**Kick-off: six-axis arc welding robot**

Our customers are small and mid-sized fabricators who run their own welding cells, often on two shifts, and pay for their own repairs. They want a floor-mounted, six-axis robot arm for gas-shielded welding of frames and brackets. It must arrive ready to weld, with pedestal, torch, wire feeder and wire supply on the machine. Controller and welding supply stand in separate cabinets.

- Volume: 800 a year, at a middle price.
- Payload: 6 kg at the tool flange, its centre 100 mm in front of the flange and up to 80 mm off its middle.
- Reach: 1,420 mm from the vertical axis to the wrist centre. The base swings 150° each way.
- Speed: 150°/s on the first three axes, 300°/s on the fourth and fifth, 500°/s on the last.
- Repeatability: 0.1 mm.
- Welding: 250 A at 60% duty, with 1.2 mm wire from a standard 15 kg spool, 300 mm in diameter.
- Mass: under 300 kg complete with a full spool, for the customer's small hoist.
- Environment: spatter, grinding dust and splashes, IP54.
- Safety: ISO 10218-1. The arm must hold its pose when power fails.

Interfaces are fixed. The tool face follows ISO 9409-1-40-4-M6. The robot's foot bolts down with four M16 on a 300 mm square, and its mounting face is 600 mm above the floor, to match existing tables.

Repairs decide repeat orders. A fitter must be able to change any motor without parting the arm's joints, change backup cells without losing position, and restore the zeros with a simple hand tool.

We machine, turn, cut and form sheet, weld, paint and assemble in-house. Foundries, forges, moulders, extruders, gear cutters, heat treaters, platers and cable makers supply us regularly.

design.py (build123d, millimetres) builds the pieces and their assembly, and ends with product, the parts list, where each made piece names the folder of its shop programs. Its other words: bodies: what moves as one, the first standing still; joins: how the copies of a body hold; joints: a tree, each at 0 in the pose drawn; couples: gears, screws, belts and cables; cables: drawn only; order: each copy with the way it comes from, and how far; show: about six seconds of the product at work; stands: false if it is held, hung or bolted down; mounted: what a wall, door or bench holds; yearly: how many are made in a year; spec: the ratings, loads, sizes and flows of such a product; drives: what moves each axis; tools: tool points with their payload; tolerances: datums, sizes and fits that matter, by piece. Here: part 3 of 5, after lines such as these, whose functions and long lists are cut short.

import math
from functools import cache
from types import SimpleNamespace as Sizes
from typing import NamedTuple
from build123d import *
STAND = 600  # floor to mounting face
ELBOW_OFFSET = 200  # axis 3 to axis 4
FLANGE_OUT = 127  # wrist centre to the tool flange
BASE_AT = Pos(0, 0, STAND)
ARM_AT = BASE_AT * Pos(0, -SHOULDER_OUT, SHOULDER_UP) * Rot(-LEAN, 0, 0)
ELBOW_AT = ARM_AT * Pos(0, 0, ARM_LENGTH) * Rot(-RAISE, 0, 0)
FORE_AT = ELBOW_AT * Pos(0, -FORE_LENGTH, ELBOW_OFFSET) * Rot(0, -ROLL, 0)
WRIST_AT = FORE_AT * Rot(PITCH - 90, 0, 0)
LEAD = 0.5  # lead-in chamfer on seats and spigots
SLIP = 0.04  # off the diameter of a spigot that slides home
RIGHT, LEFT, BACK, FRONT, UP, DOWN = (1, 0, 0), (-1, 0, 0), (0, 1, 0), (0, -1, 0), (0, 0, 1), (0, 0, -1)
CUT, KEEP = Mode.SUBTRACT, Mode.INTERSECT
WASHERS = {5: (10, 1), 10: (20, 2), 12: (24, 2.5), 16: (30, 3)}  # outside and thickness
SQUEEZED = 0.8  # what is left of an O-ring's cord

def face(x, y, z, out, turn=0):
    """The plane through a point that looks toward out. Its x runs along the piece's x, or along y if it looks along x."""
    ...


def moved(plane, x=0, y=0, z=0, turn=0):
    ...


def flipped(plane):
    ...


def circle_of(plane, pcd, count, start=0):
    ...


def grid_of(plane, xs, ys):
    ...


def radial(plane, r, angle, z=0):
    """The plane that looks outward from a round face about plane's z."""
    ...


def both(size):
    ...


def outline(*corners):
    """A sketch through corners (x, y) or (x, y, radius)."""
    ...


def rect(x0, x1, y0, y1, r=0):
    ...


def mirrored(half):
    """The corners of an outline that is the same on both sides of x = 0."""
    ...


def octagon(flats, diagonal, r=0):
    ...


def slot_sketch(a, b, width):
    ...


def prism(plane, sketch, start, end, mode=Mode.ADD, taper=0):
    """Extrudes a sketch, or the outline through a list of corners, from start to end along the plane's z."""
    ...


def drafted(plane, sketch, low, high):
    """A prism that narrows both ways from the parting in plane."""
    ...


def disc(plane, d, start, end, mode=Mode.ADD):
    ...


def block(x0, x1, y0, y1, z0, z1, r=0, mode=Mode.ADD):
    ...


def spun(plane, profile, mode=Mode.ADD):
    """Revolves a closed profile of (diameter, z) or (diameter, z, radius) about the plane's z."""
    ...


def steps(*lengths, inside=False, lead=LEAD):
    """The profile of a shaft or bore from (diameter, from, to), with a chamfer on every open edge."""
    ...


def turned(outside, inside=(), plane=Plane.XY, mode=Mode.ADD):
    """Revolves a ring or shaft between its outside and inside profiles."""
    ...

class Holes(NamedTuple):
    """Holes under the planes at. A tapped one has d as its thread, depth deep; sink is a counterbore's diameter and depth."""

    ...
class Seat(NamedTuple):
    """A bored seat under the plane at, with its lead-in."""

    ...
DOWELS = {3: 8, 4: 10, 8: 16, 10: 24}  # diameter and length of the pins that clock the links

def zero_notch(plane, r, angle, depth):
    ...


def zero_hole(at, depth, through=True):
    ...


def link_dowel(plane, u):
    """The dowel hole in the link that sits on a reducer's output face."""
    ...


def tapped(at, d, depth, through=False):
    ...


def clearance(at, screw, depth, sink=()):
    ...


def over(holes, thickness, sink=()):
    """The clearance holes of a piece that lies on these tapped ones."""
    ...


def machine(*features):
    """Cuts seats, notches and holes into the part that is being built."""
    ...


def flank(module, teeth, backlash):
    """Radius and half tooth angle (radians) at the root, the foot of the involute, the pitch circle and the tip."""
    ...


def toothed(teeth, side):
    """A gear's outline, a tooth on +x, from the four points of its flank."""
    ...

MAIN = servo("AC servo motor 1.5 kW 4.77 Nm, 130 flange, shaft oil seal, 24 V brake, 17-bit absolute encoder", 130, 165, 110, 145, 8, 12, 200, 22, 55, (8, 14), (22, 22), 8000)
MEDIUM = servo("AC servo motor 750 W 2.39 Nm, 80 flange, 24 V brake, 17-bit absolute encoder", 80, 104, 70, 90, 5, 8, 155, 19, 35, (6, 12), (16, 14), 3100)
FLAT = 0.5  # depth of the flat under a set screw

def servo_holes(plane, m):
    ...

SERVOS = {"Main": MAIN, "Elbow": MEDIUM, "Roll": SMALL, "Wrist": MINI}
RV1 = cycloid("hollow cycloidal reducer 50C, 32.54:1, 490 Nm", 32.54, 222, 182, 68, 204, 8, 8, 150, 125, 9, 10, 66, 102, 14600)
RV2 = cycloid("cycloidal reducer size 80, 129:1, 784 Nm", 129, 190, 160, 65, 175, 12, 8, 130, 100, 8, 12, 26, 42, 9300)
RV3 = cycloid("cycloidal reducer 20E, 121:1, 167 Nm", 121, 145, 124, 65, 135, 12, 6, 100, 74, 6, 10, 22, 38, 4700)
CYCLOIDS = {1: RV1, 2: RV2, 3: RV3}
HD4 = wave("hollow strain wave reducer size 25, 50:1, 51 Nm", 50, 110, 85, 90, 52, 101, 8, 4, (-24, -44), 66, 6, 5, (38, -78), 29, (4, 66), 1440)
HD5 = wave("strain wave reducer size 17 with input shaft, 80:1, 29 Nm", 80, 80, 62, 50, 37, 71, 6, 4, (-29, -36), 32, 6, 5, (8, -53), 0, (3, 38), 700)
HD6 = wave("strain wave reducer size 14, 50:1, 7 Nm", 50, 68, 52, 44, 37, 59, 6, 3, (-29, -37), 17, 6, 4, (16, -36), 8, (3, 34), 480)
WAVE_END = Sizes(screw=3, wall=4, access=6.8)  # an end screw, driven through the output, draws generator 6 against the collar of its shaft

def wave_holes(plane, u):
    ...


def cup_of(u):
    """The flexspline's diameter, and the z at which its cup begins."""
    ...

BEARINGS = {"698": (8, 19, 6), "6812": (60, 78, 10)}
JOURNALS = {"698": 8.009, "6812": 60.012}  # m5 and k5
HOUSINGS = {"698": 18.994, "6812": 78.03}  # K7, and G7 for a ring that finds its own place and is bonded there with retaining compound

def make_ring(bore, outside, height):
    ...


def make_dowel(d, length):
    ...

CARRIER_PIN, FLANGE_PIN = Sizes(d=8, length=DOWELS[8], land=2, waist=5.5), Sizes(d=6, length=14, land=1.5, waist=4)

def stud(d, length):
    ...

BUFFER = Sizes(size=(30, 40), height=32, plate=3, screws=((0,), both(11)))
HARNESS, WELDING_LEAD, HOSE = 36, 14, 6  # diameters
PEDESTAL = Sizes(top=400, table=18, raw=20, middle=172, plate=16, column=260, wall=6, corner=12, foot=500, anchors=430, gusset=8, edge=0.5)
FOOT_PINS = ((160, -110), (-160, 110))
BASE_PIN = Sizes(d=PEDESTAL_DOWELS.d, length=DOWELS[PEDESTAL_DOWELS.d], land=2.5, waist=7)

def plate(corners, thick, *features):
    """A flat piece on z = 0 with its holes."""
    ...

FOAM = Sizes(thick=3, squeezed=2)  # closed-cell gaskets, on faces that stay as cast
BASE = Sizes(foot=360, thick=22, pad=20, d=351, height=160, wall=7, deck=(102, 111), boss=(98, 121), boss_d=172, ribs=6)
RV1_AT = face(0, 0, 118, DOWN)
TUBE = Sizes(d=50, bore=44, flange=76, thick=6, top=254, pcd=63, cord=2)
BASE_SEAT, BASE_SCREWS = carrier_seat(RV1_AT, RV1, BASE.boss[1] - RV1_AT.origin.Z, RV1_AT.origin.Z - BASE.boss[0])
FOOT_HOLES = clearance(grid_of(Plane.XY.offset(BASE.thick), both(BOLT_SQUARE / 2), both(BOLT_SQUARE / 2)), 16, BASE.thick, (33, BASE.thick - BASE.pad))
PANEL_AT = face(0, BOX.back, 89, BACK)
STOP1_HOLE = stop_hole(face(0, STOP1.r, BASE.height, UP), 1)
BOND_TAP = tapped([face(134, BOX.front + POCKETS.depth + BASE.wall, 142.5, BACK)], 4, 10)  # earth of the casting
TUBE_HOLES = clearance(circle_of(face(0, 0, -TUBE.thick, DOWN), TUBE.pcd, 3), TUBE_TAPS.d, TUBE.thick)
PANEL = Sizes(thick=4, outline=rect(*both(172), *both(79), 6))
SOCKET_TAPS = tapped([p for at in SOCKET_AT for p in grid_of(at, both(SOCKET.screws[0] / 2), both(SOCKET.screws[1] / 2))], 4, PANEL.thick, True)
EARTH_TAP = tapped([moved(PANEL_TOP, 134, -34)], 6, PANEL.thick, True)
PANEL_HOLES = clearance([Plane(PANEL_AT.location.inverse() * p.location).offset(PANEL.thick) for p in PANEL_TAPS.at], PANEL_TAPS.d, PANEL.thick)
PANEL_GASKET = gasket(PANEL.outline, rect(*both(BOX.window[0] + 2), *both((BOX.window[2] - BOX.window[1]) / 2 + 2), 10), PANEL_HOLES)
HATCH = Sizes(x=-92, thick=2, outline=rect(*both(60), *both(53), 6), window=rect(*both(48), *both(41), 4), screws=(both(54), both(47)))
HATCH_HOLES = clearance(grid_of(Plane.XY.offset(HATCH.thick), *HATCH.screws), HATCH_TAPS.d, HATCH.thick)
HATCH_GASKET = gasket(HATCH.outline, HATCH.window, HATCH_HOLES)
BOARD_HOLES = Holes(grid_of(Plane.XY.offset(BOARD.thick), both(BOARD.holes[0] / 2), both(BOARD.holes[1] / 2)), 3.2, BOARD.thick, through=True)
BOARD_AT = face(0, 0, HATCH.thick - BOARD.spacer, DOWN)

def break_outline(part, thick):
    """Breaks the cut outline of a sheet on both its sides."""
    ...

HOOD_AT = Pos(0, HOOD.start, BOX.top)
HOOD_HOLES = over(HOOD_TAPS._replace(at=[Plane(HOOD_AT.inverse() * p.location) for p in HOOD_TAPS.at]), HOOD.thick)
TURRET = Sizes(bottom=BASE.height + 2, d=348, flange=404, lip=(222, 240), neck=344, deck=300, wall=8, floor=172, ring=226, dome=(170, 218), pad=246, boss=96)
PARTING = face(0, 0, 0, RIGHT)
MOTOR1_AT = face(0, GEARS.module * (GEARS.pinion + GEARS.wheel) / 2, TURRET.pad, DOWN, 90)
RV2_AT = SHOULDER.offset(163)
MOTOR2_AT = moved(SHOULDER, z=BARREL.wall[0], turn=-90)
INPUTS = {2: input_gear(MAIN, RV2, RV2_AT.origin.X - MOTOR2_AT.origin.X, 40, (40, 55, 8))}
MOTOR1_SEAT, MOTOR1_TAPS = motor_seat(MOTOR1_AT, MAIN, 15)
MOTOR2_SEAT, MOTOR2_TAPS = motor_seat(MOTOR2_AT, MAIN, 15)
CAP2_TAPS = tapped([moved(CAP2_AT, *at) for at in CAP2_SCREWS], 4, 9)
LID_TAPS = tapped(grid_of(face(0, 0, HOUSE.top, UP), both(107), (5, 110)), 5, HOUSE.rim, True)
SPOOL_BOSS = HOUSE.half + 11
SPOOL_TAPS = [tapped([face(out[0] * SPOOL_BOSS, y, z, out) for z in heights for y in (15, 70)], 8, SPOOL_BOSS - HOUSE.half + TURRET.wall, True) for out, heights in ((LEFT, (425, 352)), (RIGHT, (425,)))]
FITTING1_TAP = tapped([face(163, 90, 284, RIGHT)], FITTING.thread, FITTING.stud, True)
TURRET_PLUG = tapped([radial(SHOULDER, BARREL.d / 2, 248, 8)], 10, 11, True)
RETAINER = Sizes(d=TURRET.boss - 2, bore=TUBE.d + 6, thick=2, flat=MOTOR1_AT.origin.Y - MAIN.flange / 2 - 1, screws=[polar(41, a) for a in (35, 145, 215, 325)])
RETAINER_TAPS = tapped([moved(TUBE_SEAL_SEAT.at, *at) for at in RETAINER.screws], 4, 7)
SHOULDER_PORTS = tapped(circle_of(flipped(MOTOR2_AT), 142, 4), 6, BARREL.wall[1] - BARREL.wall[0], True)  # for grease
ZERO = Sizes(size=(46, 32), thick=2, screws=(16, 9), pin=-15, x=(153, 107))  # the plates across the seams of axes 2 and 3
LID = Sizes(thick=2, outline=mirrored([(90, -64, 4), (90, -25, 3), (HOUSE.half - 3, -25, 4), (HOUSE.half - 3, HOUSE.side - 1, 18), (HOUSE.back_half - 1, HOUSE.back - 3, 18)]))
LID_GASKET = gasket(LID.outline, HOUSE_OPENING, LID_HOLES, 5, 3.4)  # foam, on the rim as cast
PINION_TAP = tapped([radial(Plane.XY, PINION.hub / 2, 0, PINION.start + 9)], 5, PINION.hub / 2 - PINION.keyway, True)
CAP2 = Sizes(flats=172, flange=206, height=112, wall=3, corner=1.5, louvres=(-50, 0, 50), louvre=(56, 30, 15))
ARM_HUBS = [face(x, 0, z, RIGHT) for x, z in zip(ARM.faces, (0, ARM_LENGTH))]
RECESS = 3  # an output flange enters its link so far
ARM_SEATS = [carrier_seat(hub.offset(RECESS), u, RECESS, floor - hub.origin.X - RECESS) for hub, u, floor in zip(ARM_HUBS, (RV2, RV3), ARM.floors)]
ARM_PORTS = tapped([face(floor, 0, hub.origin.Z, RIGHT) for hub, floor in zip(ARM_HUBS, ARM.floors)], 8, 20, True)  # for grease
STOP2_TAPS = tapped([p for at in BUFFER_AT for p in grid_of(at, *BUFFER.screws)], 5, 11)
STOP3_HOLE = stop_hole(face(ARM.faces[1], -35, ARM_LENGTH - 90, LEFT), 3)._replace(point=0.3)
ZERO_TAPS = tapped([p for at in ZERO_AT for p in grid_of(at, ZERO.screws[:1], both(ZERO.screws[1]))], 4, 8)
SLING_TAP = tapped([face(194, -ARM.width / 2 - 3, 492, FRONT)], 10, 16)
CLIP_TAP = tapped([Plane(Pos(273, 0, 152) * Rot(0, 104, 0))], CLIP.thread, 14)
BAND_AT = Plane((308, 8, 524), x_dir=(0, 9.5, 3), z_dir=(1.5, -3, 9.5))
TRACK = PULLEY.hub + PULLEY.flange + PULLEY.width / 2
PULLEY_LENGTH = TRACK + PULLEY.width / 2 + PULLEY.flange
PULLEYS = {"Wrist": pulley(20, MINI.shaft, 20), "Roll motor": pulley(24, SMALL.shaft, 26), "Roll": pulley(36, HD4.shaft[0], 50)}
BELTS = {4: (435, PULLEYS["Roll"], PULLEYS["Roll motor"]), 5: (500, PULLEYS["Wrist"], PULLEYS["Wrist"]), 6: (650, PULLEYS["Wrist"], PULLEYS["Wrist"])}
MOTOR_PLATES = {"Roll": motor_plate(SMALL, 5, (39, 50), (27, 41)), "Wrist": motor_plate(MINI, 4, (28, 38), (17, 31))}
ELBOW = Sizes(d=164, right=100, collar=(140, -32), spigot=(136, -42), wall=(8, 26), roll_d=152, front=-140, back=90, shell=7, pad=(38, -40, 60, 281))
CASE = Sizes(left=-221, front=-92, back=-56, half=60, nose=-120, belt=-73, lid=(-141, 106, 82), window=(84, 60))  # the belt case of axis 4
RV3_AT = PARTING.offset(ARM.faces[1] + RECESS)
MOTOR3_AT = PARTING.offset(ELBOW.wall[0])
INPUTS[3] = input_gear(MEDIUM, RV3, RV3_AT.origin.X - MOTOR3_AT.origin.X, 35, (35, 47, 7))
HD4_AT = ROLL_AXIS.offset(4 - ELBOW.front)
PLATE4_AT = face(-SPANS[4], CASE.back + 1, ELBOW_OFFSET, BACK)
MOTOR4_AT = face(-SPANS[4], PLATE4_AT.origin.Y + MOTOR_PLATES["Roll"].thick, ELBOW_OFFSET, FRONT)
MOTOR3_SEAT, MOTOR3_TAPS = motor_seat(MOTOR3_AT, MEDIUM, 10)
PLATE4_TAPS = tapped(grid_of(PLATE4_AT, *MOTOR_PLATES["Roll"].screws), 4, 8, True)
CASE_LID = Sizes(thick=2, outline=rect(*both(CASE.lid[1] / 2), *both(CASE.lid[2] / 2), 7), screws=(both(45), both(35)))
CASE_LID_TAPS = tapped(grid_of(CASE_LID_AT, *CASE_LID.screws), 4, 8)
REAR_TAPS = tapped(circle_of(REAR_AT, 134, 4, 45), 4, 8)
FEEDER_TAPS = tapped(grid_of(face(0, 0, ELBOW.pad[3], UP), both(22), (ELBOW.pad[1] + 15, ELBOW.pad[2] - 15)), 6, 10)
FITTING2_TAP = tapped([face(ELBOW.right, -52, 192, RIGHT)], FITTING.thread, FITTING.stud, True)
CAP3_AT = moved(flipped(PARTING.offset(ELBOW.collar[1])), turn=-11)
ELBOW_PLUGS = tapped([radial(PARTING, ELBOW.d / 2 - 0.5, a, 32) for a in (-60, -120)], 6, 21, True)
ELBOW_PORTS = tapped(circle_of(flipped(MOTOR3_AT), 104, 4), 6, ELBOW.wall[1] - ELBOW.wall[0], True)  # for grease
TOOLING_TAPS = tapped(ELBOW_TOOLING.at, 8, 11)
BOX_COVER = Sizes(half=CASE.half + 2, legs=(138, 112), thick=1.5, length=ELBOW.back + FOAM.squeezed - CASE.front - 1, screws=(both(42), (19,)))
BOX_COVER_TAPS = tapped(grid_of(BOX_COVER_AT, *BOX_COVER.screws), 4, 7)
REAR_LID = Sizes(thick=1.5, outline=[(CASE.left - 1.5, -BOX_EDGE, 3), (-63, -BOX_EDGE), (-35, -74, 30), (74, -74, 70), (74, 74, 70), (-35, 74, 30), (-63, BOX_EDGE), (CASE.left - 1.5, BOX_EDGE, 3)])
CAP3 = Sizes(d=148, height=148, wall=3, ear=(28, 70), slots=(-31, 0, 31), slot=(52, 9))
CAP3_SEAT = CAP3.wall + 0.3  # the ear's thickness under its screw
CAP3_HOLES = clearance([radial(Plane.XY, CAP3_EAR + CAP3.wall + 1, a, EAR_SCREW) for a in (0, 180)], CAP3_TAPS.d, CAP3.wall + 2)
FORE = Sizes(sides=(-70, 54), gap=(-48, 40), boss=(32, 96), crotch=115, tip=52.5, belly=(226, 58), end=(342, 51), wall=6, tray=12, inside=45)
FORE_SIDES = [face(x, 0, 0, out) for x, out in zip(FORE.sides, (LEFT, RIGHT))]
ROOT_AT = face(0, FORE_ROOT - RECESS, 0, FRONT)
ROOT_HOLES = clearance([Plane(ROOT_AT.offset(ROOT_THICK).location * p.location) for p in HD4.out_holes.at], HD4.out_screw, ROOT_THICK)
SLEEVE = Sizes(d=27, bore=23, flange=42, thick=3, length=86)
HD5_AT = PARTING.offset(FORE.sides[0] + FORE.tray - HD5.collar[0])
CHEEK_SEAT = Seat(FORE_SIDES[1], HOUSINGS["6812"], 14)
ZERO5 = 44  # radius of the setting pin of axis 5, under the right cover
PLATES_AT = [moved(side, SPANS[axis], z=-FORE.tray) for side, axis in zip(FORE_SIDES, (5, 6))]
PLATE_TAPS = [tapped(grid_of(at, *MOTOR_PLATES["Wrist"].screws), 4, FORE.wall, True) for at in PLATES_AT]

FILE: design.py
SLEEVE_OUT = steps((SLEEVE.d, -SLEEVE.length, 0), (SLEEVE.flange, 0, SLEEVE.thick), lead=0.3)
SLEEVE_IN = steps((SLEEVE.bore, -SLEEVE.length, SLEEVE.thick), inside=True, lead=0.8)


def make_cable_sleeve():
    with BuildPart() as part:
        turned(SLEEVE_OUT, SLEEVE_IN)
    return part.part


# ---------------------------------------------------------------- wrist: axis 5 is x, and axis 6 runs down z
WRIST = Sizes(d=102, sides=(-46, 30), square=76, corners=100, flange=(-62, -74), wall=8, bore=44, plug=(-5, -56, -22))
BEVEL = Sizes(module=1.25, teeth=20, backlash=0.12, width=5.5, toe=8, back=22, hub=19, screw=18)  # stock mitre gears
SHAFT = Sizes(d=8, collar=10)
CROSS_SEAL = (SHAFT.collar, 22, 7)  # its track is hardened and plunge-ground to DIN 3760
PITCH_SEAL = (HD5.body, 75, 7)
WRIST_SIDES = [face(x, 0, 0, out) for x, out in zip(WRIST.sides, (LEFT, RIGHT))]
WRIST_FOOT = face(0, 0, WRIST.flange[1], DOWN)
WRIST_RECESS = Seat(WRIST_SIDES[0], PITCH_SEAL[1], HD5_AT.origin.X - WRIST.sides[0] - 2)
WRIST_PILOT = Seat(WRIST_SIDES[0].offset(-WRIST_RECESS.depth), HD5.output, 2)
WRIST_BORE = Seat(WRIST_SIDES[1], WRIST.bore, WRIST.sides[1] - HD5_AT.origin.X - WRIST.wall)
WRIST_HOLES = clearance([Plane(HD5_AT.offset(WRIST.wall).location * p.location) for p in HD5.out_holes.at], HD5.out_screw, WRIST.wall)
TRUNNION = Sizes(pcd=52.5, shoulder=65, journal=FORE.sides[1] - CHEEK_SEAT.depth, end=FORE.sides[1] - CHEEK_SEAT.depth + BEARINGS["6812"][2])
TRUNNION_TAPS = tapped(circle_of(WRIST_SIDES[1], TRUNNION.pcd, 4, 45), 4, 12)
TRUNNION_RING = (WRIST.bore, 1)
TRUNNION_RING_SEAT = Seat(WRIST_SIDES[1], WRIST.bore + 2 * SQUEEZED * TRUNNION_RING[1], 1.4, 0.3)
HD6_IN = 3  # the rim of reducer 6 enters the wrist body so far, as the spigot between that and the nose
HD6_PILOT = Seat(WRIST_FOOT, HD6.flange, HD6_IN + 0.3)  # deeper than the rim, so that the nose always closes on the foot
HD6_BACK = -WRIST.flange[1] - HD6_IN
CARTRIDGE = Sizes(d=30, flange=46, thick=5.5, end=HD6_BACK - 0.5, pcd=38, sink=(6, 3.3))  # three screws hold it, clear of the reducer
CARTRIDGE_AT = face(0, 0, 0, DOWN, 180 / BEVEL.teeth)
CARTRIDGE_FLOOR = CARTRIDGE_AT.offset(CARTRIDGE.end - CARTRIDGE.thick)
CARTRIDGE_SEAT = Seat(WRIST_FOOT.offset(-HD6_PILOT.depth), CARTRIDGE.flange + 0.4, CARTRIDGE_FLOOR.origin.Z - WRIST.flange[1] - HD6_PILOT.depth)
CARTRIDGE_BORE = Seat(CARTRIDGE_FLOOR, CARTRIDGE.d, CARTRIDGE.end - CARTRIDGE.thick - 14)
CARTRIDGE_TAPS = tapped(circle_of(CARTRIDGE_FLOOR, CARTRIDGE.pcd, 3), 3, 7)
WRIST_DOWEL = link_dowel(HD5_AT, HD5)
WRIST_ZERO = zero_hole(moved(WRIST_SIDES[1], 0, -ZERO5), 8, False)
NOSE = Sizes(d=74, thick=11, length=39, pcd=87)
NOSE_TAPS = tapped(circle_of(WRIST_FOOT, NOSE.pcd, 4, 45), 5, WRIST.flange[0] - WRIST.flange[1] + 1, True)
WRIST_PLUG = tapped([face(*WRIST.plug, FRONT)], 6, 50, True)
WRIST_VENT = tapped([face(5, WRIST.d / 2, 0, BACK)], 6, (WRIST.d - WRIST.bore) / 2 + 0.5, True)  # lets the old grease out
WRIST_RIB = [(-44, 20), (-53, 2), (-53, -29), (-41, -46), (-39, -70), (0, -70), (0, 20)]


@cache
def wrist_skin():
    w, front = WRIST, face(0, 0, 0, FRONT)
    (top, foot), half = w.flange, w.square / 2
    with BuildPart() as part:
        spun(PARTING, [(0, w.sides[0]), (w.d - 3, w.sides[0]), (w.d, w.sides[0] + 2), (w.d, w.sides[1] - 2), (w.d - 3, w.sides[1]), (0, w.sides[1])])
        drafted(front, rect(*both(28), top - 6, -20, 3), -36, 36)
        prism(Plane.XY, mirrored([(half - 5.5, -half), (half - 0.8, 5 - half), (half, 0), (half - 0.8, half - 5), (half - 5.5, half)]), foot, top + 1)
        for side in (-1, 1):
            prism(PARTING, [(0, top + 1), (side * 40, top), (side * 40, top + 2), (0, top + 2)], -half - 1, -28.5, CUT)
            prism(PARTING, [(0, top + 1), (side * 40, top), (side * 40, top + 2), (0, top + 2)], half + 1, 28.5, CUT)
        with BuildPart():
            prism(PARTING, WRIST_RIB, -34, 18)
            prism(Plane.XY, [(-31, 0), (-29, -56), (13, -56), (15, 0)], -80, 30, KEEP)
        spun(WRIST_PLUG.at[0], [(0, 0), (15, 0), (18, -8), (0, -8)])
    return part.part


def make_wrist_body():
    with BuildPart() as part:
        add(wrist_skin())
        machine(WRIST_RECESS, WRIST_PILOT, WRIST_BORE, WRIST_HOLES, TRUNNION_TAPS, CARTRIDGE_SEAT, CARTRIDGE_BORE, NOSE_TAPS, WRIST_PLUG)
        machine(HD6_PILOT, TRUNNION_RING_SEAT, WRIST_DOWEL, WRIST_ZERO, WRIST_VENT, CARTRIDGE_TAPS)
    return part.part


# Trunnion, cartridge, their shafts and the bevels are measured along z from the wrist centre
def bearing_bore(end, mouth, *beyond):
    """Seats for two 698 bearings; the outer one reaches to end, and its seat runs on to mouth."""
    _, outside, width = BEARINGS["698"]
    return steps((HOUSINGS["698"], BEVEL.back, BEVEL.back + width), (outside - 3, BEVEL.back + width, end - width), (HOUSINGS["698"], end - width, mouth), *beyond, inside=True, lead=0.3)


TRUNNION_OUT = steps((WRIST.bore - SLIP, BEVEL.back, WRIST.sides[1]), (TRUNNION.shoulder, WRIST.sides[1], TRUNNION.journal), (JOURNALS["6812"], TRUNNION.journal, TRUNNION.end))
TRUNNION_SEAL = TRUNNION.end - CROSS_SEAL[2]
TRUNNION_BEARING = TRUNNION_SEAL - 1
TRUNNION_IN = bearing_bore(TRUNNION_BEARING, TRUNNION_SEAL, (CROSS_SEAL[1], TRUNNION_SEAL, TRUNNION.end))
TRUNNION_HOLES = clearance(circle_of(Plane.XY.offset(TRUNNION.end), TRUNNION.pcd, 4, 45), 4, TRUNNION.end - WRIST.sides[1])
CARTRIDGE_BEARING = HD6_BACK - 4
CARTRIDGE_OUT = steps((CARTRIDGE.d - SLIP, BEVEL.back, CARTRIDGE.end - CARTRIDGE.thick), (CARTRIDGE.flange, CARTRIDGE.end - CARTRIDGE.thick, CARTRIDGE.end))
CARTRIDGE_IN = bearing_bore(CARTRIDGE_BEARING, CARTRIDGE.end)
CARTRIDGE_HOLES = clearance(circle_of(Plane.XY.offset(CARTRIDGE.end), CARTRIDGE.pcd, 3), CARTRIDGE_TAPS.d, CARTRIDGE.thick, CARTRIDGE.sink)
PULLEY_OUT = 14.5  # from a cover's seat to the outer end of a pulley


def make_trunnion():
    with BuildPart() as part:
        turned(TRUNNION_OUT, TRUNNION_IN)
        machine(TRUNNION_HOLES)
    return part.part


def make_bevel_cartridge():
    with BuildPart() as part:
        turned(CARTRIDGE_OUT, CARTRIDGE_IN)
        machine(CARTRIDGE_HOLES)
    return part.part


def bevel_shaft(bearing, collar, end, *taps):
    """The bevel's flat, the two bearings, a collar, and the flat of the far end."""
    return Sizes(taps=taps, journal=bearing - BEVEL.toe, profile=steps((JOURNALS["698"], BEVEL.toe, bearing), (SHAFT.collar, bearing, collar), (SHAFT.d, collar, end), lead=0.3), flats=((BEVEL.toe, BEVEL.back - 1), (collar + 1, end)))


GENERATOR_HUB = [HD6_BACK + HD6.length + z for z in (HD6.shaft[1], cup_of(HD6)[1] - 2)]
SHAFT_END = GENERATOR_HUB[1] - WAVE_END.wall - 0.5
SHAFTS = {
    "Cross": bevel_shaft(TRUNNION_BEARING, FORE.sides[1] + PULLEY_OUT - PULLEY_LENGTH, FORE.sides[1] + PULLEY_OUT),
    "Flange": bevel_shaft(CARTRIDGE_BEARING, GENERATOR_HUB[0], SHAFT_END, tapped([Plane.XY.offset(SHAFT_END)], WAVE_END.screw, 7)),
}


def make_shaft(kind):
    with BuildPart() as part:
        turned(SHAFTS[kind].profile)
        for start, end in SHAFTS[kind].flats:
            block(SHAFT.d / 2 - FLAT, SHAFT.d, *both(SHAFT.d), start, end, mode=CUT)
        machine(*SHAFTS[kind].taps)
    return part.part


def make_cross_shaft():
    return make_shaft("Cross")


def make_flange_shaft():
    return make_shaft("Flange")


BEVEL_TAP = tapped([radial(Plane.XY, BEVEL.hub / 2, 0, BEVEL.screw)], 4, (BEVEL.hub - SHAFT.d) / 2 + 0.5, True)


@cache
def make_bevel():
    """A mitre gear with its apex at the origin."""
    b = BEVEL
    r = b.module * b.teeth / 2
    cone, root2 = r * math.sqrt(2), math.sqrt(2)
    slant = lambda at: math.pi / 4 + math.atan((at - cone) / cone)
    side = [(math.tan(slant(at)), half * root2) for at, half in flank(b.module, b.teeth * root2, b.backlash)]
    spot = lambda along, up: (2 * (along + up) / root2, (along - up) / root2)
    toe = cone - b.width
    blank = [(0, b.toe), (spot(toe, -1.6)[0] - 2, b.toe), spot(toe, -1.2), spot(toe, 1.6), spot(cone, 1.6), spot(cone, -2.6), (b.hub, 15), (b.hub, b.back - 0.5), (SHAFT.collar, b.back - 0.5), (SHAFT.collar, b.back), (0, b.back)]
    with BuildPart() as part:
        loft([Pos(0, 0, z) * toothed(b.teeth, [(z * t, half) for t, half in side]) for z in (6, b.back + 1)], ruled=True)
        spun(Plane.XY, blank, KEEP)
        disc(Plane.XY, SHAFT.d + 0.03, 0, b.back, CUT)
        machine(BEVEL_TAP)
    return part.part


# The nose and the flange are measured along z from the wrist's foot
HD6_FACE = HD6.length - HD6_IN
HD6_AT = Plane.XY.offset(HD6_FACE)
FLANGE_SEAL = (50, 62, 5)
NOSE_SEAL = NOSE.length - FLANGE_SEAL[2]
NOSE_SQUARE = octagon(WRIST.square, WRIST.corners)
NOSE_OUT = steps((WRIST.corners + 2, 0, NOSE.thick), (NOSE.d, NOSE.thick, NOSE.length))
# The grease room of axis 6 is closed by an O-ring between nose and wrist body, one round the screws of the tool flange, and a plug in the reducer's output
NOSE_RING, FLANGE_RING = (69, 1.5), (24, 1.5)
NOSE_STEP = NOSE_RING[0] + 2 * NOSE_RING[1] + 0.2, SQUEEZED * NOSE_RING[1]
NOSE_IN = [(NOSE_STEP[0], 0), NOSE_STEP, *steps((HD6.flange, NOSE_STEP[1], HD6_FACE + HD6.collar[0]), (HD6.body + 0.4, HD6_FACE + HD6.collar[0], NOSE_SEAL), (FLANGE_SEAL[1], NOSE_SEAL, NOSE.length), inside=True)]
NOSE_HOLES = clearance(circle_of(Plane.XY.offset(NOSE.thick), NOSE.pcd, 4, 45), NOSE_TAPS.d, NOSE.thick)
HD6_TAPS = tapped(wave_holes(face(0, 0, HD6_FACE + HD6.collar[0], DOWN), HD6), HD6.screw, 7)


def make_nose():
    with BuildPart() as part:
        turned(NOSE_OUT, NOSE_IN)
        prism(Plane.XY, NOSE_SQUARE, 0, NOSE.length, KEEP)
        machine(NOSE_HOLES, HD6_TAPS, NOSE_ZERO)
    return part.part


# Tool face to ISO 9409-1-40-4-M6: 50 h8 rim, 25 H7 recess, four M6 and a 6 H7 dowel hole on a 40 circle
FLANGE = Sizes(d=72, rim=FLANGE_SEAL[0], recess=25, pcd=40, dowel=FLANGE_PIN.d, face=FLANGE_OUT + WRIST.flange[1], step=6, web=6)
FLANGE_FACE = Plane.XY.offset(FLANGE.face)
FLANGE_OUTSIDE = steps((FLANGE.rim, HD6_FACE - 2, NOSE.length + 1), (FLANGE.d, NOSE.length + 1, FLANGE.face - FLANGE.step), (FLANGE.rim - 0.02, FLANGE.face - FLANGE.step, FLANGE.face))
FLANGE_PILOT = Seat(face(0, 0, HD6_FACE - 2, DOWN), HD6.output, 2, 0.3)
FLANGE_RECESS = Seat(FLANGE_FACE, FLANGE.recess, FLANGE.face - HD6_FACE - FLANGE.web)
FLANGE_HOLES = clearance([p.offset(HD6_FACE + FLANGE.web) for p in HD6.out_holes.at], HD6.out_screw, FLANGE.web)
FLANGE_TAPS = tapped(circle_of(FLANGE_FACE, FLANGE.pcd, 4, 45), 6, 10)
FLANGE_DOWEL = Holes(circle_of(FLANGE_FACE, FLANGE.pcd, 1, 180), FLANGE.dowel, 8, reamed=True)
OUTPUT_DOWEL = link_dowel(HD6_AT, HD6)
FLANGE_GROOVE = Sizes(d=FLANGE_RING[0] + FLANGE_RING[1], width=2, depth=SQUEEZED * FLANGE_RING[1])
NOSE_ZERO = zero_notch(Plane.XY.offset(NOSE.length), FLANGE.d / 2, -90, 7)
FLANGE_ZERO = zero_notch(FLANGE_FACE.offset(-FLANGE.step), FLANGE.d / 2, -90, FLANGE.face - FLANGE.step - NOSE.length - 0.5)


def make_tool_flange():
    with BuildPart() as part:
        turned(FLANGE_OUTSIDE)
        machine(FLANGE_PILOT, FLANGE_RECESS, FLANGE_HOLES, FLANGE_TAPS, FLANGE_DOWEL, OUTPUT_DOWEL, FLANGE_ZERO)
        spun(HD6_AT, rect(*(FLANGE_GROOVE.d + w for w in both(FLANGE_GROOVE.width)), 0, FLANGE_GROOVE.depth), CUT)
    return part.part


# ---------------------------------------------------------------- torch, in the wrist's coordinates
HUB = Sizes(d=76, top=-FLANGE_OUT + FLANGE.step - 1, bottom=-156, flat=30)
HUB_OUT = steps((HUB.d, HUB.bottom, HUB.top), lead=1)
HUB_PILOT = Seat(face(0, 0, HUB.top, UP), FLANGE.rim, HUB.top + FLANGE_OUT)
HUB_HOLES = clearance(circle_of(face(0, 0, HUB.bottom, DOWN), FLANGE.pcd, 4, 45), 6, -FLANGE_OUT - HUB.bottom, (11, 17))
HUB_DOWEL = Holes(circle_of(face(0, 0, -FLANGE_OUT, UP), FLANGE.pcd, 1, 180), FLANGE.dowel, 8, reamed=True)
BRACKET_AT = face(0, -HUB.flat, 0, FRONT)
BRACKET = Sizes(thick=12, hub_screws=((-5, -150), (5, -141)), dowels=((-17, -151), (17, -135)), dowel=4, clamp_screws=((32, -232), (32, -259)), chevron=((27, -146), (16, -156), (29, -178)), slot=5)
BRACKET_OUTLINE = [(-50, -187, 2), (2, -163, 4), (23, -190, 8), (23, -271, 2), (41, -271, 2), (41, -150, 30), (28, -123, 6), (-52, -160, 3)]
HUB_TAPS = tapped([moved(BRACKET_AT, *at) for at in BRACKET.hub_screws], 5, 11)
HUB_PINS = Holes([moved(BRACKET_AT, *at) for at in BRACKET.dowels], BRACKET.dowel, 8, reamed=True)
BRACKET_PINS = Holes([moved(Plane.XY, *at, BRACKET.thick) for at in BRACKET.dowels], BRACKET.dowel, BRACKET.thick, through=True, reamed=True)
BRACKET_HOLES = clearance([moved(Plane.XY, *at, BRACKET.thick) for at in BRACKET.hub_screws + BRACKET.clamp_screws], 5, BRACKET.thick, (9.5, 5))
TORCH = Sizes(x=93, body=66, top=-221, bottom=-271, bend=-480, angle=20, tip=152, neck=23, swing=50, entry=-161, bore=10)
CLAMP = Sizes(d=90, slit=2, ear=(13, 60), pad=(78, 112, -46))
CLAMP_OUTLINE = [(23, -HUB.flat, 2), (58, -HUB.flat, 9), (72, CLAMP.pad[2], 6), (122, CLAMP.pad[2], 14), (138, -22, 22), (138, 22, 22), (TORCH.x + CLAMP.ear[0], 44, 9), (TORCH.x + CLAMP.ear[0], CLAMP.ear[1], 2), (TORCH.x - CLAMP.ear[0], CLAMP.ear[1], 2), (TORCH.x - CLAMP.ear[0], 44, 9), (52, 26, 22), (23, -12, 4)]

CLAMP_BORE = Seat(face(TORCH.x, 0, TORCH.top, UP), TORCH.body, TORCH.top - TORCH.bottom)
CLAMP_TAPS = tapped([moved(BRACKET_AT, *at) for at in BRACKET.clamp_screws], 5, 11)
EAR = CLAMP.ear[0] - CLAMP.slit / 2
PINCH_HOLES = clearance([face(TORCH.x + CLAMP.ear[0], 52, z, RIGHT) for _, z in BRACKET.clamp_screws], 5, EAR)
PINCH_TAPS = tapped([p.offset(-EAR - CLAMP.slit) for p in PINCH_HOLES.at], 5, EAR, True)
TAG_AT = face(97, CLAMP.pad[2], -251, FRONT)
TAG = Sizes(thick=2, outline=rect(*both(16), *both(19), 2), screws=(both(11), both(14)))
TAG_TAPS = tapped(grid_of(TAG_AT, *TAG.screws), 3, 6)
TAG_HOLES = clearance(grid_of(Plane.XY.offset(TAG.thick), *TAG.screws), 3, TAG.thick)
TORCH_KEY = Sizes(d=5, length=16)  # a pin under the clamp's plate stands in the keyway of the torch
KEY_HOLE = Holes([face(TORCH.x, CLAMP.pad[2], TAG_AT.origin.Z, FRONT)], TORCH_KEY.d, -CLAMP.pad[2] - TORCH.body / 2 + 0.5, through=True, reamed=True)
TORCH_AT = Pos(TORCH.x, 0, 0) * Rot(0, 0, -TORCH.swing)
TORCH_SOCKET = tapped([Plane.XY.offset(TORCH.bottom - 2)], 32, 17)
TORCH_TIP = Pos(0, 0, TORCH.bend) * Rot(0, TORCH.angle, 0) * Pos(0, 0, -TORCH.tip)


def make_torch_hub():
    with BuildPart() as part:
        turned(HUB_OUT)
        prism(BRACKET_AT, rect(*both(HUB.d), HUB.bottom, HUB.top), 0, HUB.d, CUT)
        machine(HUB_PILOT, HUB_HOLES, HUB_DOWEL, HUB_TAPS, HUB_PINS)
    return part.part


def make_torch_bracket():
    with BuildPart() as part:
        prism(Plane.XY, BRACKET_OUTLINE, 0, BRACKET.thick)
        for a, b in zip(BRACKET.chevron, BRACKET.chevron[1:]):
            prism(Plane.XY, slot_sketch(a, b, BRACKET.slot), 0, BRACKET.thick, CUT)
        machine(BRACKET_HOLES, BRACKET_PINS)
    return part.part


def make_torch_clamp():
    with BuildPart() as part:
        prism(Plane.XY, CLAMP_OUTLINE, TORCH.bottom, TORCH.top)
        block(TORCH.x - CLAMP.slit / 2, TORCH.x + CLAMP.slit / 2, 0, CLAMP.ear[1], TORCH.bottom, TORCH.top, mode=CUT)
        machine(CLAMP_BORE, CLAMP_TAPS, PINCH_HOLES, PINCH_TAPS, TAG_TAPS, KEY_HOLE)
    return part.part


def make_clamp_plate():
    return plate(TAG.outline, TAG.thick, TAG_HOLES)


def make_torch_head():
    """The torch's insulated shank, with the collar and the nut of its cable."""
    with BuildPart() as part:
        turned([(31, TORCH.bottom - 16), (32, TORCH.bottom - 15.5), (32, TORCH.bottom - 2), (TORCH.body - 1, TORCH.bottom - 2), (TORCH.body - 0.02, TORCH.bottom - 1), (TORCH.body - 0.02, TORCH.top), (76, TORCH.top), (76, -212), (66, -200), (44, -192), (44, -182), (50, -182), (50, -164), (46, TORCH.entry)])
        disc(Plane.XY, TORCH.bore, TORCH.entry, TORCH.bottom - 16, CUT)
        keyway = rect(*both(TORCH_KEY.d / 2 + 0.01), -TORCH.body, CLAMP.pad[2] + TORCH_KEY.length + 0.5)
        prism(moved(Plane.XY, turn=TORCH.swing), keyway, TORCH.bottom - 2, TAG_AT.origin.Z + TORCH_KEY.d, CUT)
    return part.part


def make_torch():
    """The collision mount in its boot, the swan neck and the gas nozzle."""
    t = TORCH
    folds = [p for k, d in enumerate((72, 66, 61)) for p in ((d - 8, -318 - 11 * k), (d, -323 - 11 * k, 2))]
    with BuildPart() as part:
        spun(Plane.XY, [(0, t.bottom - 2), (76, t.bottom - 2, 2), (74, -314, 3), *folds, (55, -351), (56, -384, 3), (0, -384)])
        with BuildLine(Plane.XZ):
            FilletPolyline((0, -380), (0, t.bend), (TORCH_TIP.position.X, TORCH_TIP.position.Z), radius=110)
        with BuildSketch(Plane.XY.offset(-380)):
            Circle(t.neck / 2)
        sweep()
        spun(Plane(TORCH_TIP), [(0, 72), (t.neck + 3, 72), (t.neck + 3, 14), (t.neck - 2, -2), (0, -2)])
        spun(Plane(TORCH_TIP), [(7, -2), (16, -2), (16, 20), (7, 20)], CUT)  # the gas way round the contact tip
        machine(TORCH_SOCKET)
    return part.part


# ---------------------------------------------------------------- wire feeder, in the elbow's coordinates
SHELF = Sizes(thick=5, outline=rect(-128, 42, -76, 128, 8))
SHELF_AT = Plane.XY.offset(ELBOW.pad[3])
SHELF_HOLES = clearance([p.offset(SHELF.thick - ELBOW.pad[3]) for p in FEEDER_TAPS.at], FEEDER_TAPS.d, SHELF.thick)
INSULATOR = Sizes(thick=8, outline=rect(-126, -30, -72, 124, 6))
FEEDER = Sizes(foot=ELBOW.pad[3] + SHELF.thick + INSULATOR.thick, sole=6, drive=(-126, -48), y=(-58, 110), top=432, wire=(-82, 385), motor=(30, 372), valve=(-2, -36, 339), stud=(-34, 98, 322), screws=((-118, -38), (-66, 118)))
SHELF_TAPS = tapped(grid_of(Plane.XY.offset(SHELF.thick), *FEEDER.screws), 5, SHELF.thick, True)
BUSH = Sizes(bore=5.2, d=8, collar=15, thick=3, cup=(10, 9), reach=7)  # shrouds a screw and enters the insulator: 7 mm of creepage from the live feeder
BOOT = Sizes(bore=17, d=24, wall=3)  # over the current stud
INSULATOR_HOLES = Holes(grid_of(Plane.XY.offset(INSULATOR.thick), *FEEDER.screws), BUSH.d + 0.2, INSULATOR.thick, through=True)
FEEDER_HOLES = Holes(grid_of(Plane.XY.offset(FEEDER.foot + FEEDER.sole), *FEEDER.screws), BUSH.d + 0.1, FEEDER.sole, through=True)
WINDOW_OUT, WINDOW_WALL = 30, 2.5
WINDOW_TAPS = tapped([face(FEEDER.drive[0] - WINDOW_OUT + WINDOW_WALL, y, 352, LEFT) for y in (-36, 88)], 4, 8)


def make_feeder_shelf():
    return plate(SHELF.outline, SHELF.thick, SHELF_HOLES, SHELF_TAPS)


def make_feeder_insulator():
    return plate(INSULATOR.outline, INSULATOR.thick, INSULATOR_HOLES)


@cache
def make_insulating_bush():
    with BuildPart() as part:
        (cup, top), end = BUSH.cup, -FEEDER.sole - BUSH.reach
        turned([(BUSH.d - 1, end), (BUSH.d, end + LEAD), (BUSH.d, 0), (BUSH.collar, 0), (BUSH.collar, top)], [(BUSH.bore, end), (BUSH.bore, BUSH.thick), (cup, BUSH.thick), (cup, top)])
    return part.part


def make_stud_boot():
    b, foot = BOOT, FEEDER.drive[1] - FEEDER.stud[0]
    with BuildPart() as part:
        turned([(b.d, foot), (b.d, b.wall), (WELDING_LEAD + b.wall, 12)], [(b.bore, foot), (b.bore, 0), (WELDING_LEAD, 0), (WELDING_LEAD, 12)])
    return part.part


def make_feeder():
    """Roll drive, gearbox, motor with encoder, gas valve, pressure knob, current stud, Euro socket and wire inlet."""
    f = FEEDER
    motor, wire = face(0, *f.motor, RIGHT), face(f.wire[0], 0, f.wire[1], FRONT)
    with BuildPart() as part:
        prism(PARTING, [(f.y[0], f.foot), (f.y[1], f.foot), (f.y[1], f.top - 20, 10), (20, f.top, 30), (f.y[0], f.top - 14, 10)], *f.drive)
        turned(steps((118, f.drive[1], -18), (84, -18, 52), (60, 52, 74), lead=2), plane=motor)
        prism(face(0, 0, 0, FRONT), [(-50, 378), (36, 394, 4), (-20, 434, 6), (-50, 420)], 54, 20)
        prism(face(*f.valve, RIGHT), rect(*both(16), *both(17), 4), 0, -42)
        disc(face(*f.stud, RIGHT), 18, 0, f.drive[1] - f.stud[0])
        block(-50, -30, -45, -25, 330, 348)
        turned(steps((52, -f.y[0] - 1, -f.y[0] + 16), lead=1), plane=wire)
        turned(steps((20, -f.y[1] - 26, -f.y[1] + 1), lead=1), plane=wire)
        turned(steps((9, f.top - 20, 444), (24, 444, 482), lead=1.5), plane=face(-98, -44, 0, UP))
        for y in (-14, 66):
            for z in (f.wire[1] - 17, f.wire[1] + 11):
                disc(face(f.drive[0], y, z, LEFT), 26, -1, 16)
        prism(Plane.XY, INSULATOR.outline, f.foot, f.foot + f.sole)
        for p in WINDOW_TAPS.at:
            disc(p, 9, 0, -WINDOW_OUT)
        machine(FEEDER_HOLES, WINDOW_TAPS)
    return part.part


def make_feeder_window():
    f = FEEDER
    with BuildPart() as part:
        for inset, mode in ((0, Mode.ADD), (WINDOW_WALL, CUT)):
            loft([face(f.drive[0] - x, 0, 0, RIGHT).location * outline(*rect(f.y[0] + 2 + k, f.y[1] - 4 - k, f.foot + 30 + k, f.top - 16 - k / 3, 12)) for x, k in ((0, inset), (WINDOW_OUT - inset, 6 + inset))], mode=mode)
        machine(over(WINDOW_TAPS, WINDOW_WALL))
    return part.part


# ---------------------------------------------------------------- wire spool, in the base's coordinates
# The holder lies within 490 of axis 2, so that the elbow cap, 506 from that axis at its nearest, swings round it.
SPOOL = Sizes(y=126, z=441, d=300, width=103, bore=52, pin=(10, 44.5), start=14, coil=278, cover=(356, 312, 122), dome=(88, 132), rim=189, ribs=24)  # a 300 mm spool, EN ISO 544
SPOOL_PLATE = Sizes(thick=4, front=-62, bottom=330, top=664, back=-52, flange=24, spacer=45)
SPOOL_AT = Plane((-SPOOL_BOSS - SPOOL_PLATE.spacer, SPOOL.y, SPOOL.z), x_dir=FRONT, z_dir=LEFT)
SPOOL_TOP = Plane.XY.offset(SPOOL_PLATE.thick)
SPOOL_PLATE_HOLES = over(SPOOL_TAPS[0]._replace(at=[Plane(SPOOL_AT.location.inverse() * p.offset(SPOOL_PLATE.spacer).location) for p in SPOOL_TAPS[0].at]), SPOOL_PLATE.thick)
SPINDLE = Sizes(foot=64, thick=9, pcd=46, axle=20, brake=32)
SPINDLE_TAPS = tapped(circle_of(flipped(SPOOL_TOP), SPINDLE.pcd, 4, 45), 6, SPINDLE.thick, True)
SPINDLE_HOLES = clearance(circle_of(SPOOL_TOP, SPINDLE.pcd, 4, 45), 6, SPOOL_PLATE.thick)
SPOOL_COVER_TAPS = tapped(circle_of(SPOOL_TOP, 2 * SPOOL.rim - 11, 3, 60), 4, SPOOL_PLATE.thick, True)

# The block that carries the wire conduit, and keeps the live wire off the plate. It stands on z = 0, and y is up.
OUTLET = Sizes(side=30, length=84, x=-36, y=208, wire=66, thread=12)
OUTLET_AT = moved(SPOOL_TOP, OUTLET.x, OUTLET.y)
OUTLET_TAPS = tapped(grid_of(flipped(Plane.XY), (0,), both(7)), 6, 14)
CONDUIT_TAP = tapped([face(0, OUTLET.side / 2, OUTLET.wire, BACK)], OUTLET.thread, OUTLET.side, True)
OUTLET_HOLES = over(OUTLET_TAPS._replace(at=[Plane(OUTLET_AT.location * p.location) for p in OUTLET_TAPS.at]), SPOOL_PLATE.thick)
COUPLING = Sizes(stud=24, length=60, bore=3)


def spool_plate_flat(front):
    """The plate from its back to front, with its holes."""
    p = SPOOL_PLATE
    low, top = p.bottom - SPOOL.z, p.top - SPOOL.z
    with BuildPart() as part:
        prism(Plane.XY, [(p.back, low), (front, low), (front, top), (p.back, top, 8)], 0, p.thick)
        disc(Plane.XY, 2 * SPOOL.rim + 4, 0, p.thick)
        block(front, SPOOL.d, *both(SPOOL.d), 0, p.thick, mode=CUT)
        machine(SPOOL_PLATE_HOLES, SPINDLE_HOLES, SPOOL_COVER_TAPS, OUTLET_HOLES)
    return part.part


def make_spool_plate():
    p, t = SPOOL_PLATE, SPOOL_PLATE.thick
    front = SPOOL.y - p.front
    flange = [(front - 3 * t, 0), (front - t, 0, t), (front - t, t - p.flange), (front, t - p.flange), (front, t, 2 * t), (front - 3 * t, t)]
    with BuildPart() as part:
        add(spool_plate_flat(front - 3 * t))
        prism(face(0, 0, 0, FRONT), flange, SPOOL.z - p.top, SPOOL.z - p.bottom)
        break_outline(part, t)
    return part.part


def make_conduit_block():
    return plate(rect(*both(OUTLET.side / 2), *both(OUTLET.side / 2)), OUTLET.length, OUTLET_TAPS, CONDUIT_TAP)


SPOOL_Z = SPOOL_PLATE.thick + SPOOL.start
SPOOL_NUT = Sizes(thread=40, length=8, run=(SPOOL_Z + SPOOL.width - 5, SPOOL_Z + SPOOL.width + 10))
BRAKE_Z = SPOOL_Z + SPOOL.width - 20


def make_spindle():
    """The fixed axle."""
    s, t = SPINDLE, SPOOL_PLATE.thick
    with BuildPart() as part:
        turned(steps((s.foot, t, t + s.thick), (s.axle, t + s.thick, BRAKE_Z), (s.brake, BRAKE_Z, BRAKE_Z + 12)))
        machine(SPINDLE_TAPS)
    return part.part


def make_spool_hub():
    s, (pin, r), foot = SPINDLE, SPOOL.pin, SPOOL_PLATE.thick + SPINDLE.thick + 0.1
    with BuildPart() as part:
        outside = steps((s.brake, foot, foot + 1), (2 * r + pin + 2, foot + 1, SPOOL_Z), (SPOOL.bore - 1, SPOOL_Z, SPOOL_NUT.run[0]), (SPOOL_NUT.thread, *SPOOL_NUT.run))
        turned(outside, steps((s.axle + 0.1, foot, BRAKE_Z), (s.brake + 1, BRAKE_Z, SPOOL_NUT.run[1]), inside=True))
        turned(steps((pin - 0.5, SPOOL_Z - 1, SPOOL_Z + 15)), plane=moved(Plane.XY, r))  # drive pin
    return part.part


def make_spool_nut():
    with BuildPart() as part:
        turned(steps((72, 0, SPOOL_NUT.length), lead=1), [(SPOOL_NUT.thread, 0), (SPOOL_NUT.thread, SPOOL_NUT.length)])
    return part.part


def make_spool():
    s = SPOOL
    with BuildPart() as part:
        spun(Plane.XY, [(s.bore, 0), (s.d, 0), (s.d, 6), (200, 6), (200, s.width - 8), (s.d, s.width - 8), (s.d, s.width), (s.d - 10, s.width), (s.d - 10, s.width - 5), (110, s.width - 5), (110, s.width), (s.bore, s.width)])
        disc(moved(Plane.XY, s.pin[1]), s.pin[0], 0, s.width, CUT)
        with Locations((0, 0, s.width - 2.5)), PolarLocations(100, s.ribs):
            Box(94, 3, 5)
    return part.part


def make_wire_coil():
    return make_ring(200, SPOOL.coil, SPOOL.width - 14)


def make_spool_cover():
    (wide, narrow, height), (dome, top), t = SPOOL.cover, SPOOL.dome, SPOOL_PLATE.thick
    with BuildPart() as part:
        spun(Plane.XY.offset(t), [(2 * SPOOL.rim, 0), (2 * SPOOL.rim, 2), (wide, 2), (narrow + 14, height, 12), (dome + 6, height), (dome, top), (0, top), (0, top - 2), (dome - 3, top - 2), (dome + 3, height - 2), (narrow + 10, height - 2, 10), (wide - 4, 0)])
        machine(over(SPOOL_COVER_TAPS, 2))
        disc(face(OUTLET.x - 12, 0, t + OUTLET.wire, BACK), 56, 120, SPOOL.rim, CUT)  # the wire's way out
    return part.part


def make_conduit_coupling():
    with BuildPart() as part:
        stud(OUTLET.thread, COUPLING.stud)
        turned(steps((22, 0, 14), (17, 14, 34), (21, 34, COUPLING.length), lead=1))
        disc(Plane.XY, COUPLING.bore, -COUPLING.stud, COUPLING.length, CUT)
    return part.part


# ---------------------------------------------------------------- where the drives stand
PEDESTAL_AT = Pos(0, 0, STAND - PEDESTAL.table)
PANEL_ON = BASE_AT * PANEL_AT.offset(PANEL_GASKET.squeezed).location
HATCH_ON = PANEL_ON * Pos(HATCH.x, 0, PANEL.thick + HATCH_GASKET.squeezed)
TUBE_ON = BASE_AT * Pos(0, 0, BASE.boss[0])
SPOOL_ON = BASE_AT * SPOOL_AT.location
COUPLING_ON = SPOOL_ON * OUTLET_AT.location * CONDUIT_TAP.at[0].location
STOP_ON = {1: BASE_AT * STOP1_HOLE.at[0].location, 3: ARM_AT * STOP3_HOLE.at[0].location}
FITTING_ON = [BASE_AT * FITTING1_TAP.at[0].location, ELBOW_AT * FITTING2_TAP.at[0].location]
CLIP_ON, BAND_ON = ARM_AT * CLIP_TAP.at[0].location, ARM_AT * BAND_AT.location
LINER_ON = [TUBE_ON * face(0, 0, -TUBE.thick, DOWN).location, BASE_AT * Pos(0, 0, TUBE.top)]
BEDDED, ON_FOAM = Pos(0, 0, (FOAM.squeezed - FOAM.thick) / 2), Pos(0, 0, FOAM.squeezed)  # a foam gasket and its lid, over their seat
TRUNNION_ON = WRIST_AT * PARTING.location
CARTRIDGE_ON = WRIST_AT * CARTRIDGE_AT.location
NOSE_ON = WRIST_AT * WRIST_FOOT.location
BRACKET_ON = WRIST_AT * BRACKET_AT.location

MOTORS = {1: "Main", 2: "Main", 3: "Elbow", 4: "Roll", 5: "Wrist", 6: "Wrist"}
MOTOR_ON = {1: BASE_AT * MOTOR1_AT.location, 2: BASE_AT * MOTOR2_AT.location, 3: ELBOW_AT * MOTOR3_AT.location, 4: ELBOW_AT * MOTOR4_AT.location}
MOTOR_ON |= {axis: FORE_AT * moved(at, turn=turn).location for axis, at, turn in zip((5, 6), PLATES_AT, (90, -90))}
PLATE_ON = {4: ELBOW_AT * PLATE4_AT.location, 5: FORE_AT * PLATES_AT[0].location, 6: FORE_AT * PLATES_AT[1].location}
CASE_ON = {1: BASE_AT * RV1_AT.location, 2: BASE_AT * RV2_AT.location, 3: ELBOW_AT * RV3_AT.location, 4: ELBOW_AT * HD4_AT.location, 5: FORE_AT * HD5_AT.location, 6: NOSE_ON * HD6_AT.location}
OUTPUT_ON = CASE_ON | {2: ARM_AT * ARM_HUBS[0].offset(RECESS).location, 3: ARM_AT * ARM_HUBS[1].offset(RECESS).location, 4: FORE_AT * ROOT_AT.location, 5: WRIST_AT * HD5_AT.location}
CARRIER_PINS_ON = [OUTPUT_ON[axis] * moved(u.dowel.at[0], z=-CARRIER_PIN.length / 2, turn=180 / u.out_count).location for axis, u in CYCLOIDS.items()]
BASE_PIN_ON = PEDESTAL_AT * Plane((*FOOT_PINS[1], PEDESTAL.table + BASE_PIN.length / 2), x_dir=(*FOOT_PINS[1], 0), z_dir=DOWN).location
GENERATOR_ON = CASE_ON | {6: CASE_ON[6] * Rot(0, 0, 180 / BEVEL.teeth)}
BELT_ON = {4: ELBOW_AT * face(0, CASE.belt, ELBOW_OFFSET, FRONT, 180).location} | {axis: FORE_AT * side.offset(PULLEY_OUT - PULLEY_LENGTH + TRACK).location for axis, side in zip((5, 6), FORE_SIDES)}
MOTOR_PULLEY_ON = {axis: MOTOR_ON[axis] * Pos(0, 0, (MOTOR_ON[axis].inverse() * BELT_ON[axis]).position.Z - TRACK) for axis in BELTS}
DRIVEN_PULLEY_ON = {4: ELBOW_AT * face(0, CASE.belt - TRACK, ELBOW_OFFSET, BACK).location, 5: BELT_ON[5] * Pos(0, 0, -TRACK), 6: WRIST_AT * FORE_SIDES[1].offset(PULLEY_OUT - PULLEY_LENGTH).location}
BEARING_ON = [TRUNNION_ON * Pos(0, 0, z) for z in (BEVEL.back, TRUNNION_BEARING - BEARINGS["698"][2])] + [CARTRIDGE_ON * Pos(0, 0, z) for z in (BEVEL.back, CARTRIDGE_BEARING - BEARINGS["698"][2])]
RING_BEARING_ON = [BASE_AT * Pos(0, 0, TURRET.dome[1]), TRUNNION_ON * Pos(0, 0, TRUNNION.journal)]
O_RINGS = {axis: (u.pilot - 2 * u.cord, u.cord) for axis, u in CYCLOIDS.items()}
FACE_RINGS = {axis: (u.face_ring, u.cord) for axis, u in CYCLOIDS.items()}


def on(frame, planes, lift=0):
    return [frame * p.offset(lift).location for p in getattr(planes, "at", planes)]


def dowels(frame, holes):
    """Pins that stand half out of their holes."""
    length = DOWELS[holes.d]
    return [at * make_dowel(holes.d, length) for at in on(frame, holes, -length / 2)]


def set_screw(frame, tap, tip, length):
    """A set screw in a radial hole, whose tip stands at the radius tip."""
    return on(frame, tap, tip + length - tap.at[0].origin.X)


def flat_of(shaft):
    return shaft / 2 - FLAT


# Cap screws are class 12.9. Those that draw an aluminium link onto a reducer bear on hardened washers.
# Screws and plugs go into metal with threadlocker, which also seals the holes that run through; it isn't drawn
CAP, SEMS, BUTTON, SET = "ISO4762 ", "SEMS ", "ISO7380 ", "ISO4026 "
WASHER = (17, *WASHERS[16])
SCREWS = {
    "Foot screw": (CAP + "M16x40", on(BASE_AT, FOOT_HOLES, WASHER[2] - FOOT_HOLES.sink[1])),
    "Carrier 1 screw": (CAP + "M10x40", on(BASE_AT, BASE_SCREWS)),
    "Case 1 screw": (CAP + "M8x35", on(CASE_ON[1], RV1.case_holes)),
    "Tube screw": (CAP + "M5x16", on(TUBE_ON, TUBE_HOLES)),
    "Panel screw": (CAP + "M5x12", on(PANEL_ON, PANEL_HOLES)),
    "Socket screw": (CAP + "M4x8", on(PANEL_ON, SOCKET_TAPS, 4)),
    "Earth screw": (CAP + "M6x12", on(PANEL_ON, EARTH_TAP)),
    "Board screw": (CAP + "M3x6", on(HATCH_ON * BOARD_AT.location, BOARD_HOLES)),
    "Hatch screw": (CAP + "M4x8", on(HATCH_ON, HATCH_HOLES)),
    "Bond screw": (CAP + "M4x8", on(BASE_AT, BOND_TAP)),
    "Hood screw": (BUTTON + "M5x8", on(BASE_AT * HOOD_AT, HOOD_HOLES)),
    "Motor 1 screw": (CAP + "M8x25", on(BASE_AT, MOTOR1_TAPS, MAIN.thick)),
    "Pinion set screw": (SET + "M5x5", set_screw(MOTOR_ON[1], PINION_TAP, MAIN.key[1], 5)),
    "Turret lid screw": (BUTTON + "M5x12", on(BASE_AT, LID_TAPS, LID.thick + LID_GASKET.squeezed)),
    "Boss plug": (SET + "M8x8", on(BASE_AT, SPOOL_TAPS[1])),
    "Turret plug": (SET + "M10x10", on(BASE_AT, TURRET_PLUG, -0.5)),
    "Retainer screw": (CAP + "M4x8", on(BASE_AT, RETAINER_TAPS, RETAINER.thick)),
    "Motor 2 screw": (CAP + "M8x25", on(BASE_AT, MOTOR2_TAPS, MAIN.thick)),
    "Shoulder plug": (SET + "M6x6", on(BASE_AT, SHOULDER_PORTS)),
    "Input set screw": (SET + "M5x5", [MOTOR_ON[axis] * g.screw.offset(5).location for axis, g in INPUTS.items()]),
    "Case 2 screw": (CAP + "M8x35", on(CASE_ON[2], RV2.case_holes)),
    "Carrier 2 screw": (SEMS + "M12x40", on(ARM_AT, ARM_SEATS[0][1])),
    "Shoulder cap screw": (BUTTON + "M4x12", on(BASE_AT, CAP2_TAPS, CAP2.wall + FOAM.squeezed)),
    "Zero plate screw": (CAP + "M4x8", on(ARM_AT, ZERO_TAPS, ZERO.thick)),
    "Buffer screw": (CAP + "M5x12", on(ARM_AT, STOP2_TAPS, BUFFER.plate)),
    "Sling plug": (SET + "M10x10", on(ARM_AT, SLING_TAP)),
    "Hub plug": (SET + "M8x8", on(ARM_AT, ARM_PORTS)),
    "Carrier 3 screw": (SEMS + "M10x35", on(ARM_AT, ARM_SEATS[1][1])),
    "Case 3 screw": (CAP + "M6x30", on(CASE_ON[3], RV3.case_holes)),
    "Motor 3 screw": (CAP + "M5x16", on(ELBOW_AT, MOTOR3_TAPS, MEDIUM.thick)),
    "Elbow plug": (SET + "M6x6", on(ELBOW_AT, ELBOW_PLUGS) + on(ELBOW_AT, ELBOW_PORTS)),
    "Tooling plug": (SET + "M8x8", on(ELBOW_AT, TOOLING_TAPS, -0.5)),
    "Elbow cap screw": (CAP + "M4x10", on(ELBOW_AT * CAP3_AT.location, CAP3_HOLES, CAP3_SEAT - CAP3.wall - 1)),
    "Case 4 screw": (CAP + "M4x30", on(CASE_ON[4], wave_holes(Plane.XY.offset(HD4.collar[0]), HD4))),
    "Roll pulley set screw": (SET + "M4x6", set_screw(DRIVEN_PULLEY_ON[4], PULLEYS["Roll"].tap, flat_of(HD4.shaft[0]), 6)),
    "Motor pulley set screw": (SET + "M4x6", [at for axis, (_, _, p) in BELTS.items() for at in set_screw(MOTOR_PULLEY_ON[axis], p.tap, flat_of(p.bore), 6)]),
    "Wrist pulley set screw": (SET + "M4x6", [at for axis in (5, 6) for at in set_screw(DRIVEN_PULLEY_ON[axis], PULLEYS["Wrist"].tap, flat_of(SHAFT.d), 6)]),
    **{f"Motor {axis} screw": (CAP + "M4x10", on(MOTOR_ON[axis], servo_holes(flipped(Plane.XY), m := SERVOS[MOTORS[axis]]), m.thick)) for axis in BELTS},
    "Plate 4 screw": (CAP + "M4x12", on(ELBOW_AT, PLATE4_TAPS, MOTOR_PLATES["Roll"].thick)),
    **{f"Plate {axis} screw": (CAP + "M4x10", on(FORE_AT, taps, MOTOR_PLATES["Wrist"].thick)) for axis, taps in zip((5, 6), PLATE_TAPS)},
    "Belt lid screw": (CAP + "M4x10", on(ELBOW_AT, CASE_LID_TAPS, CASE_LID.thick + FOAM.squeezed)),
    "Motor box screw": (BUTTON + "M4x6", on(ELBOW_AT, BOX_COVER_TAPS, BOX_COVER.thick)),
    "Rear lid screw": (BUTTON + "M4x10", on(ELBOW_AT, REAR_TAPS, REAR_LID.thick + FOAM.squeezed)),
    "Root screw": (SEMS + "M5x20", on(FORE_AT, ROOT_HOLES)),
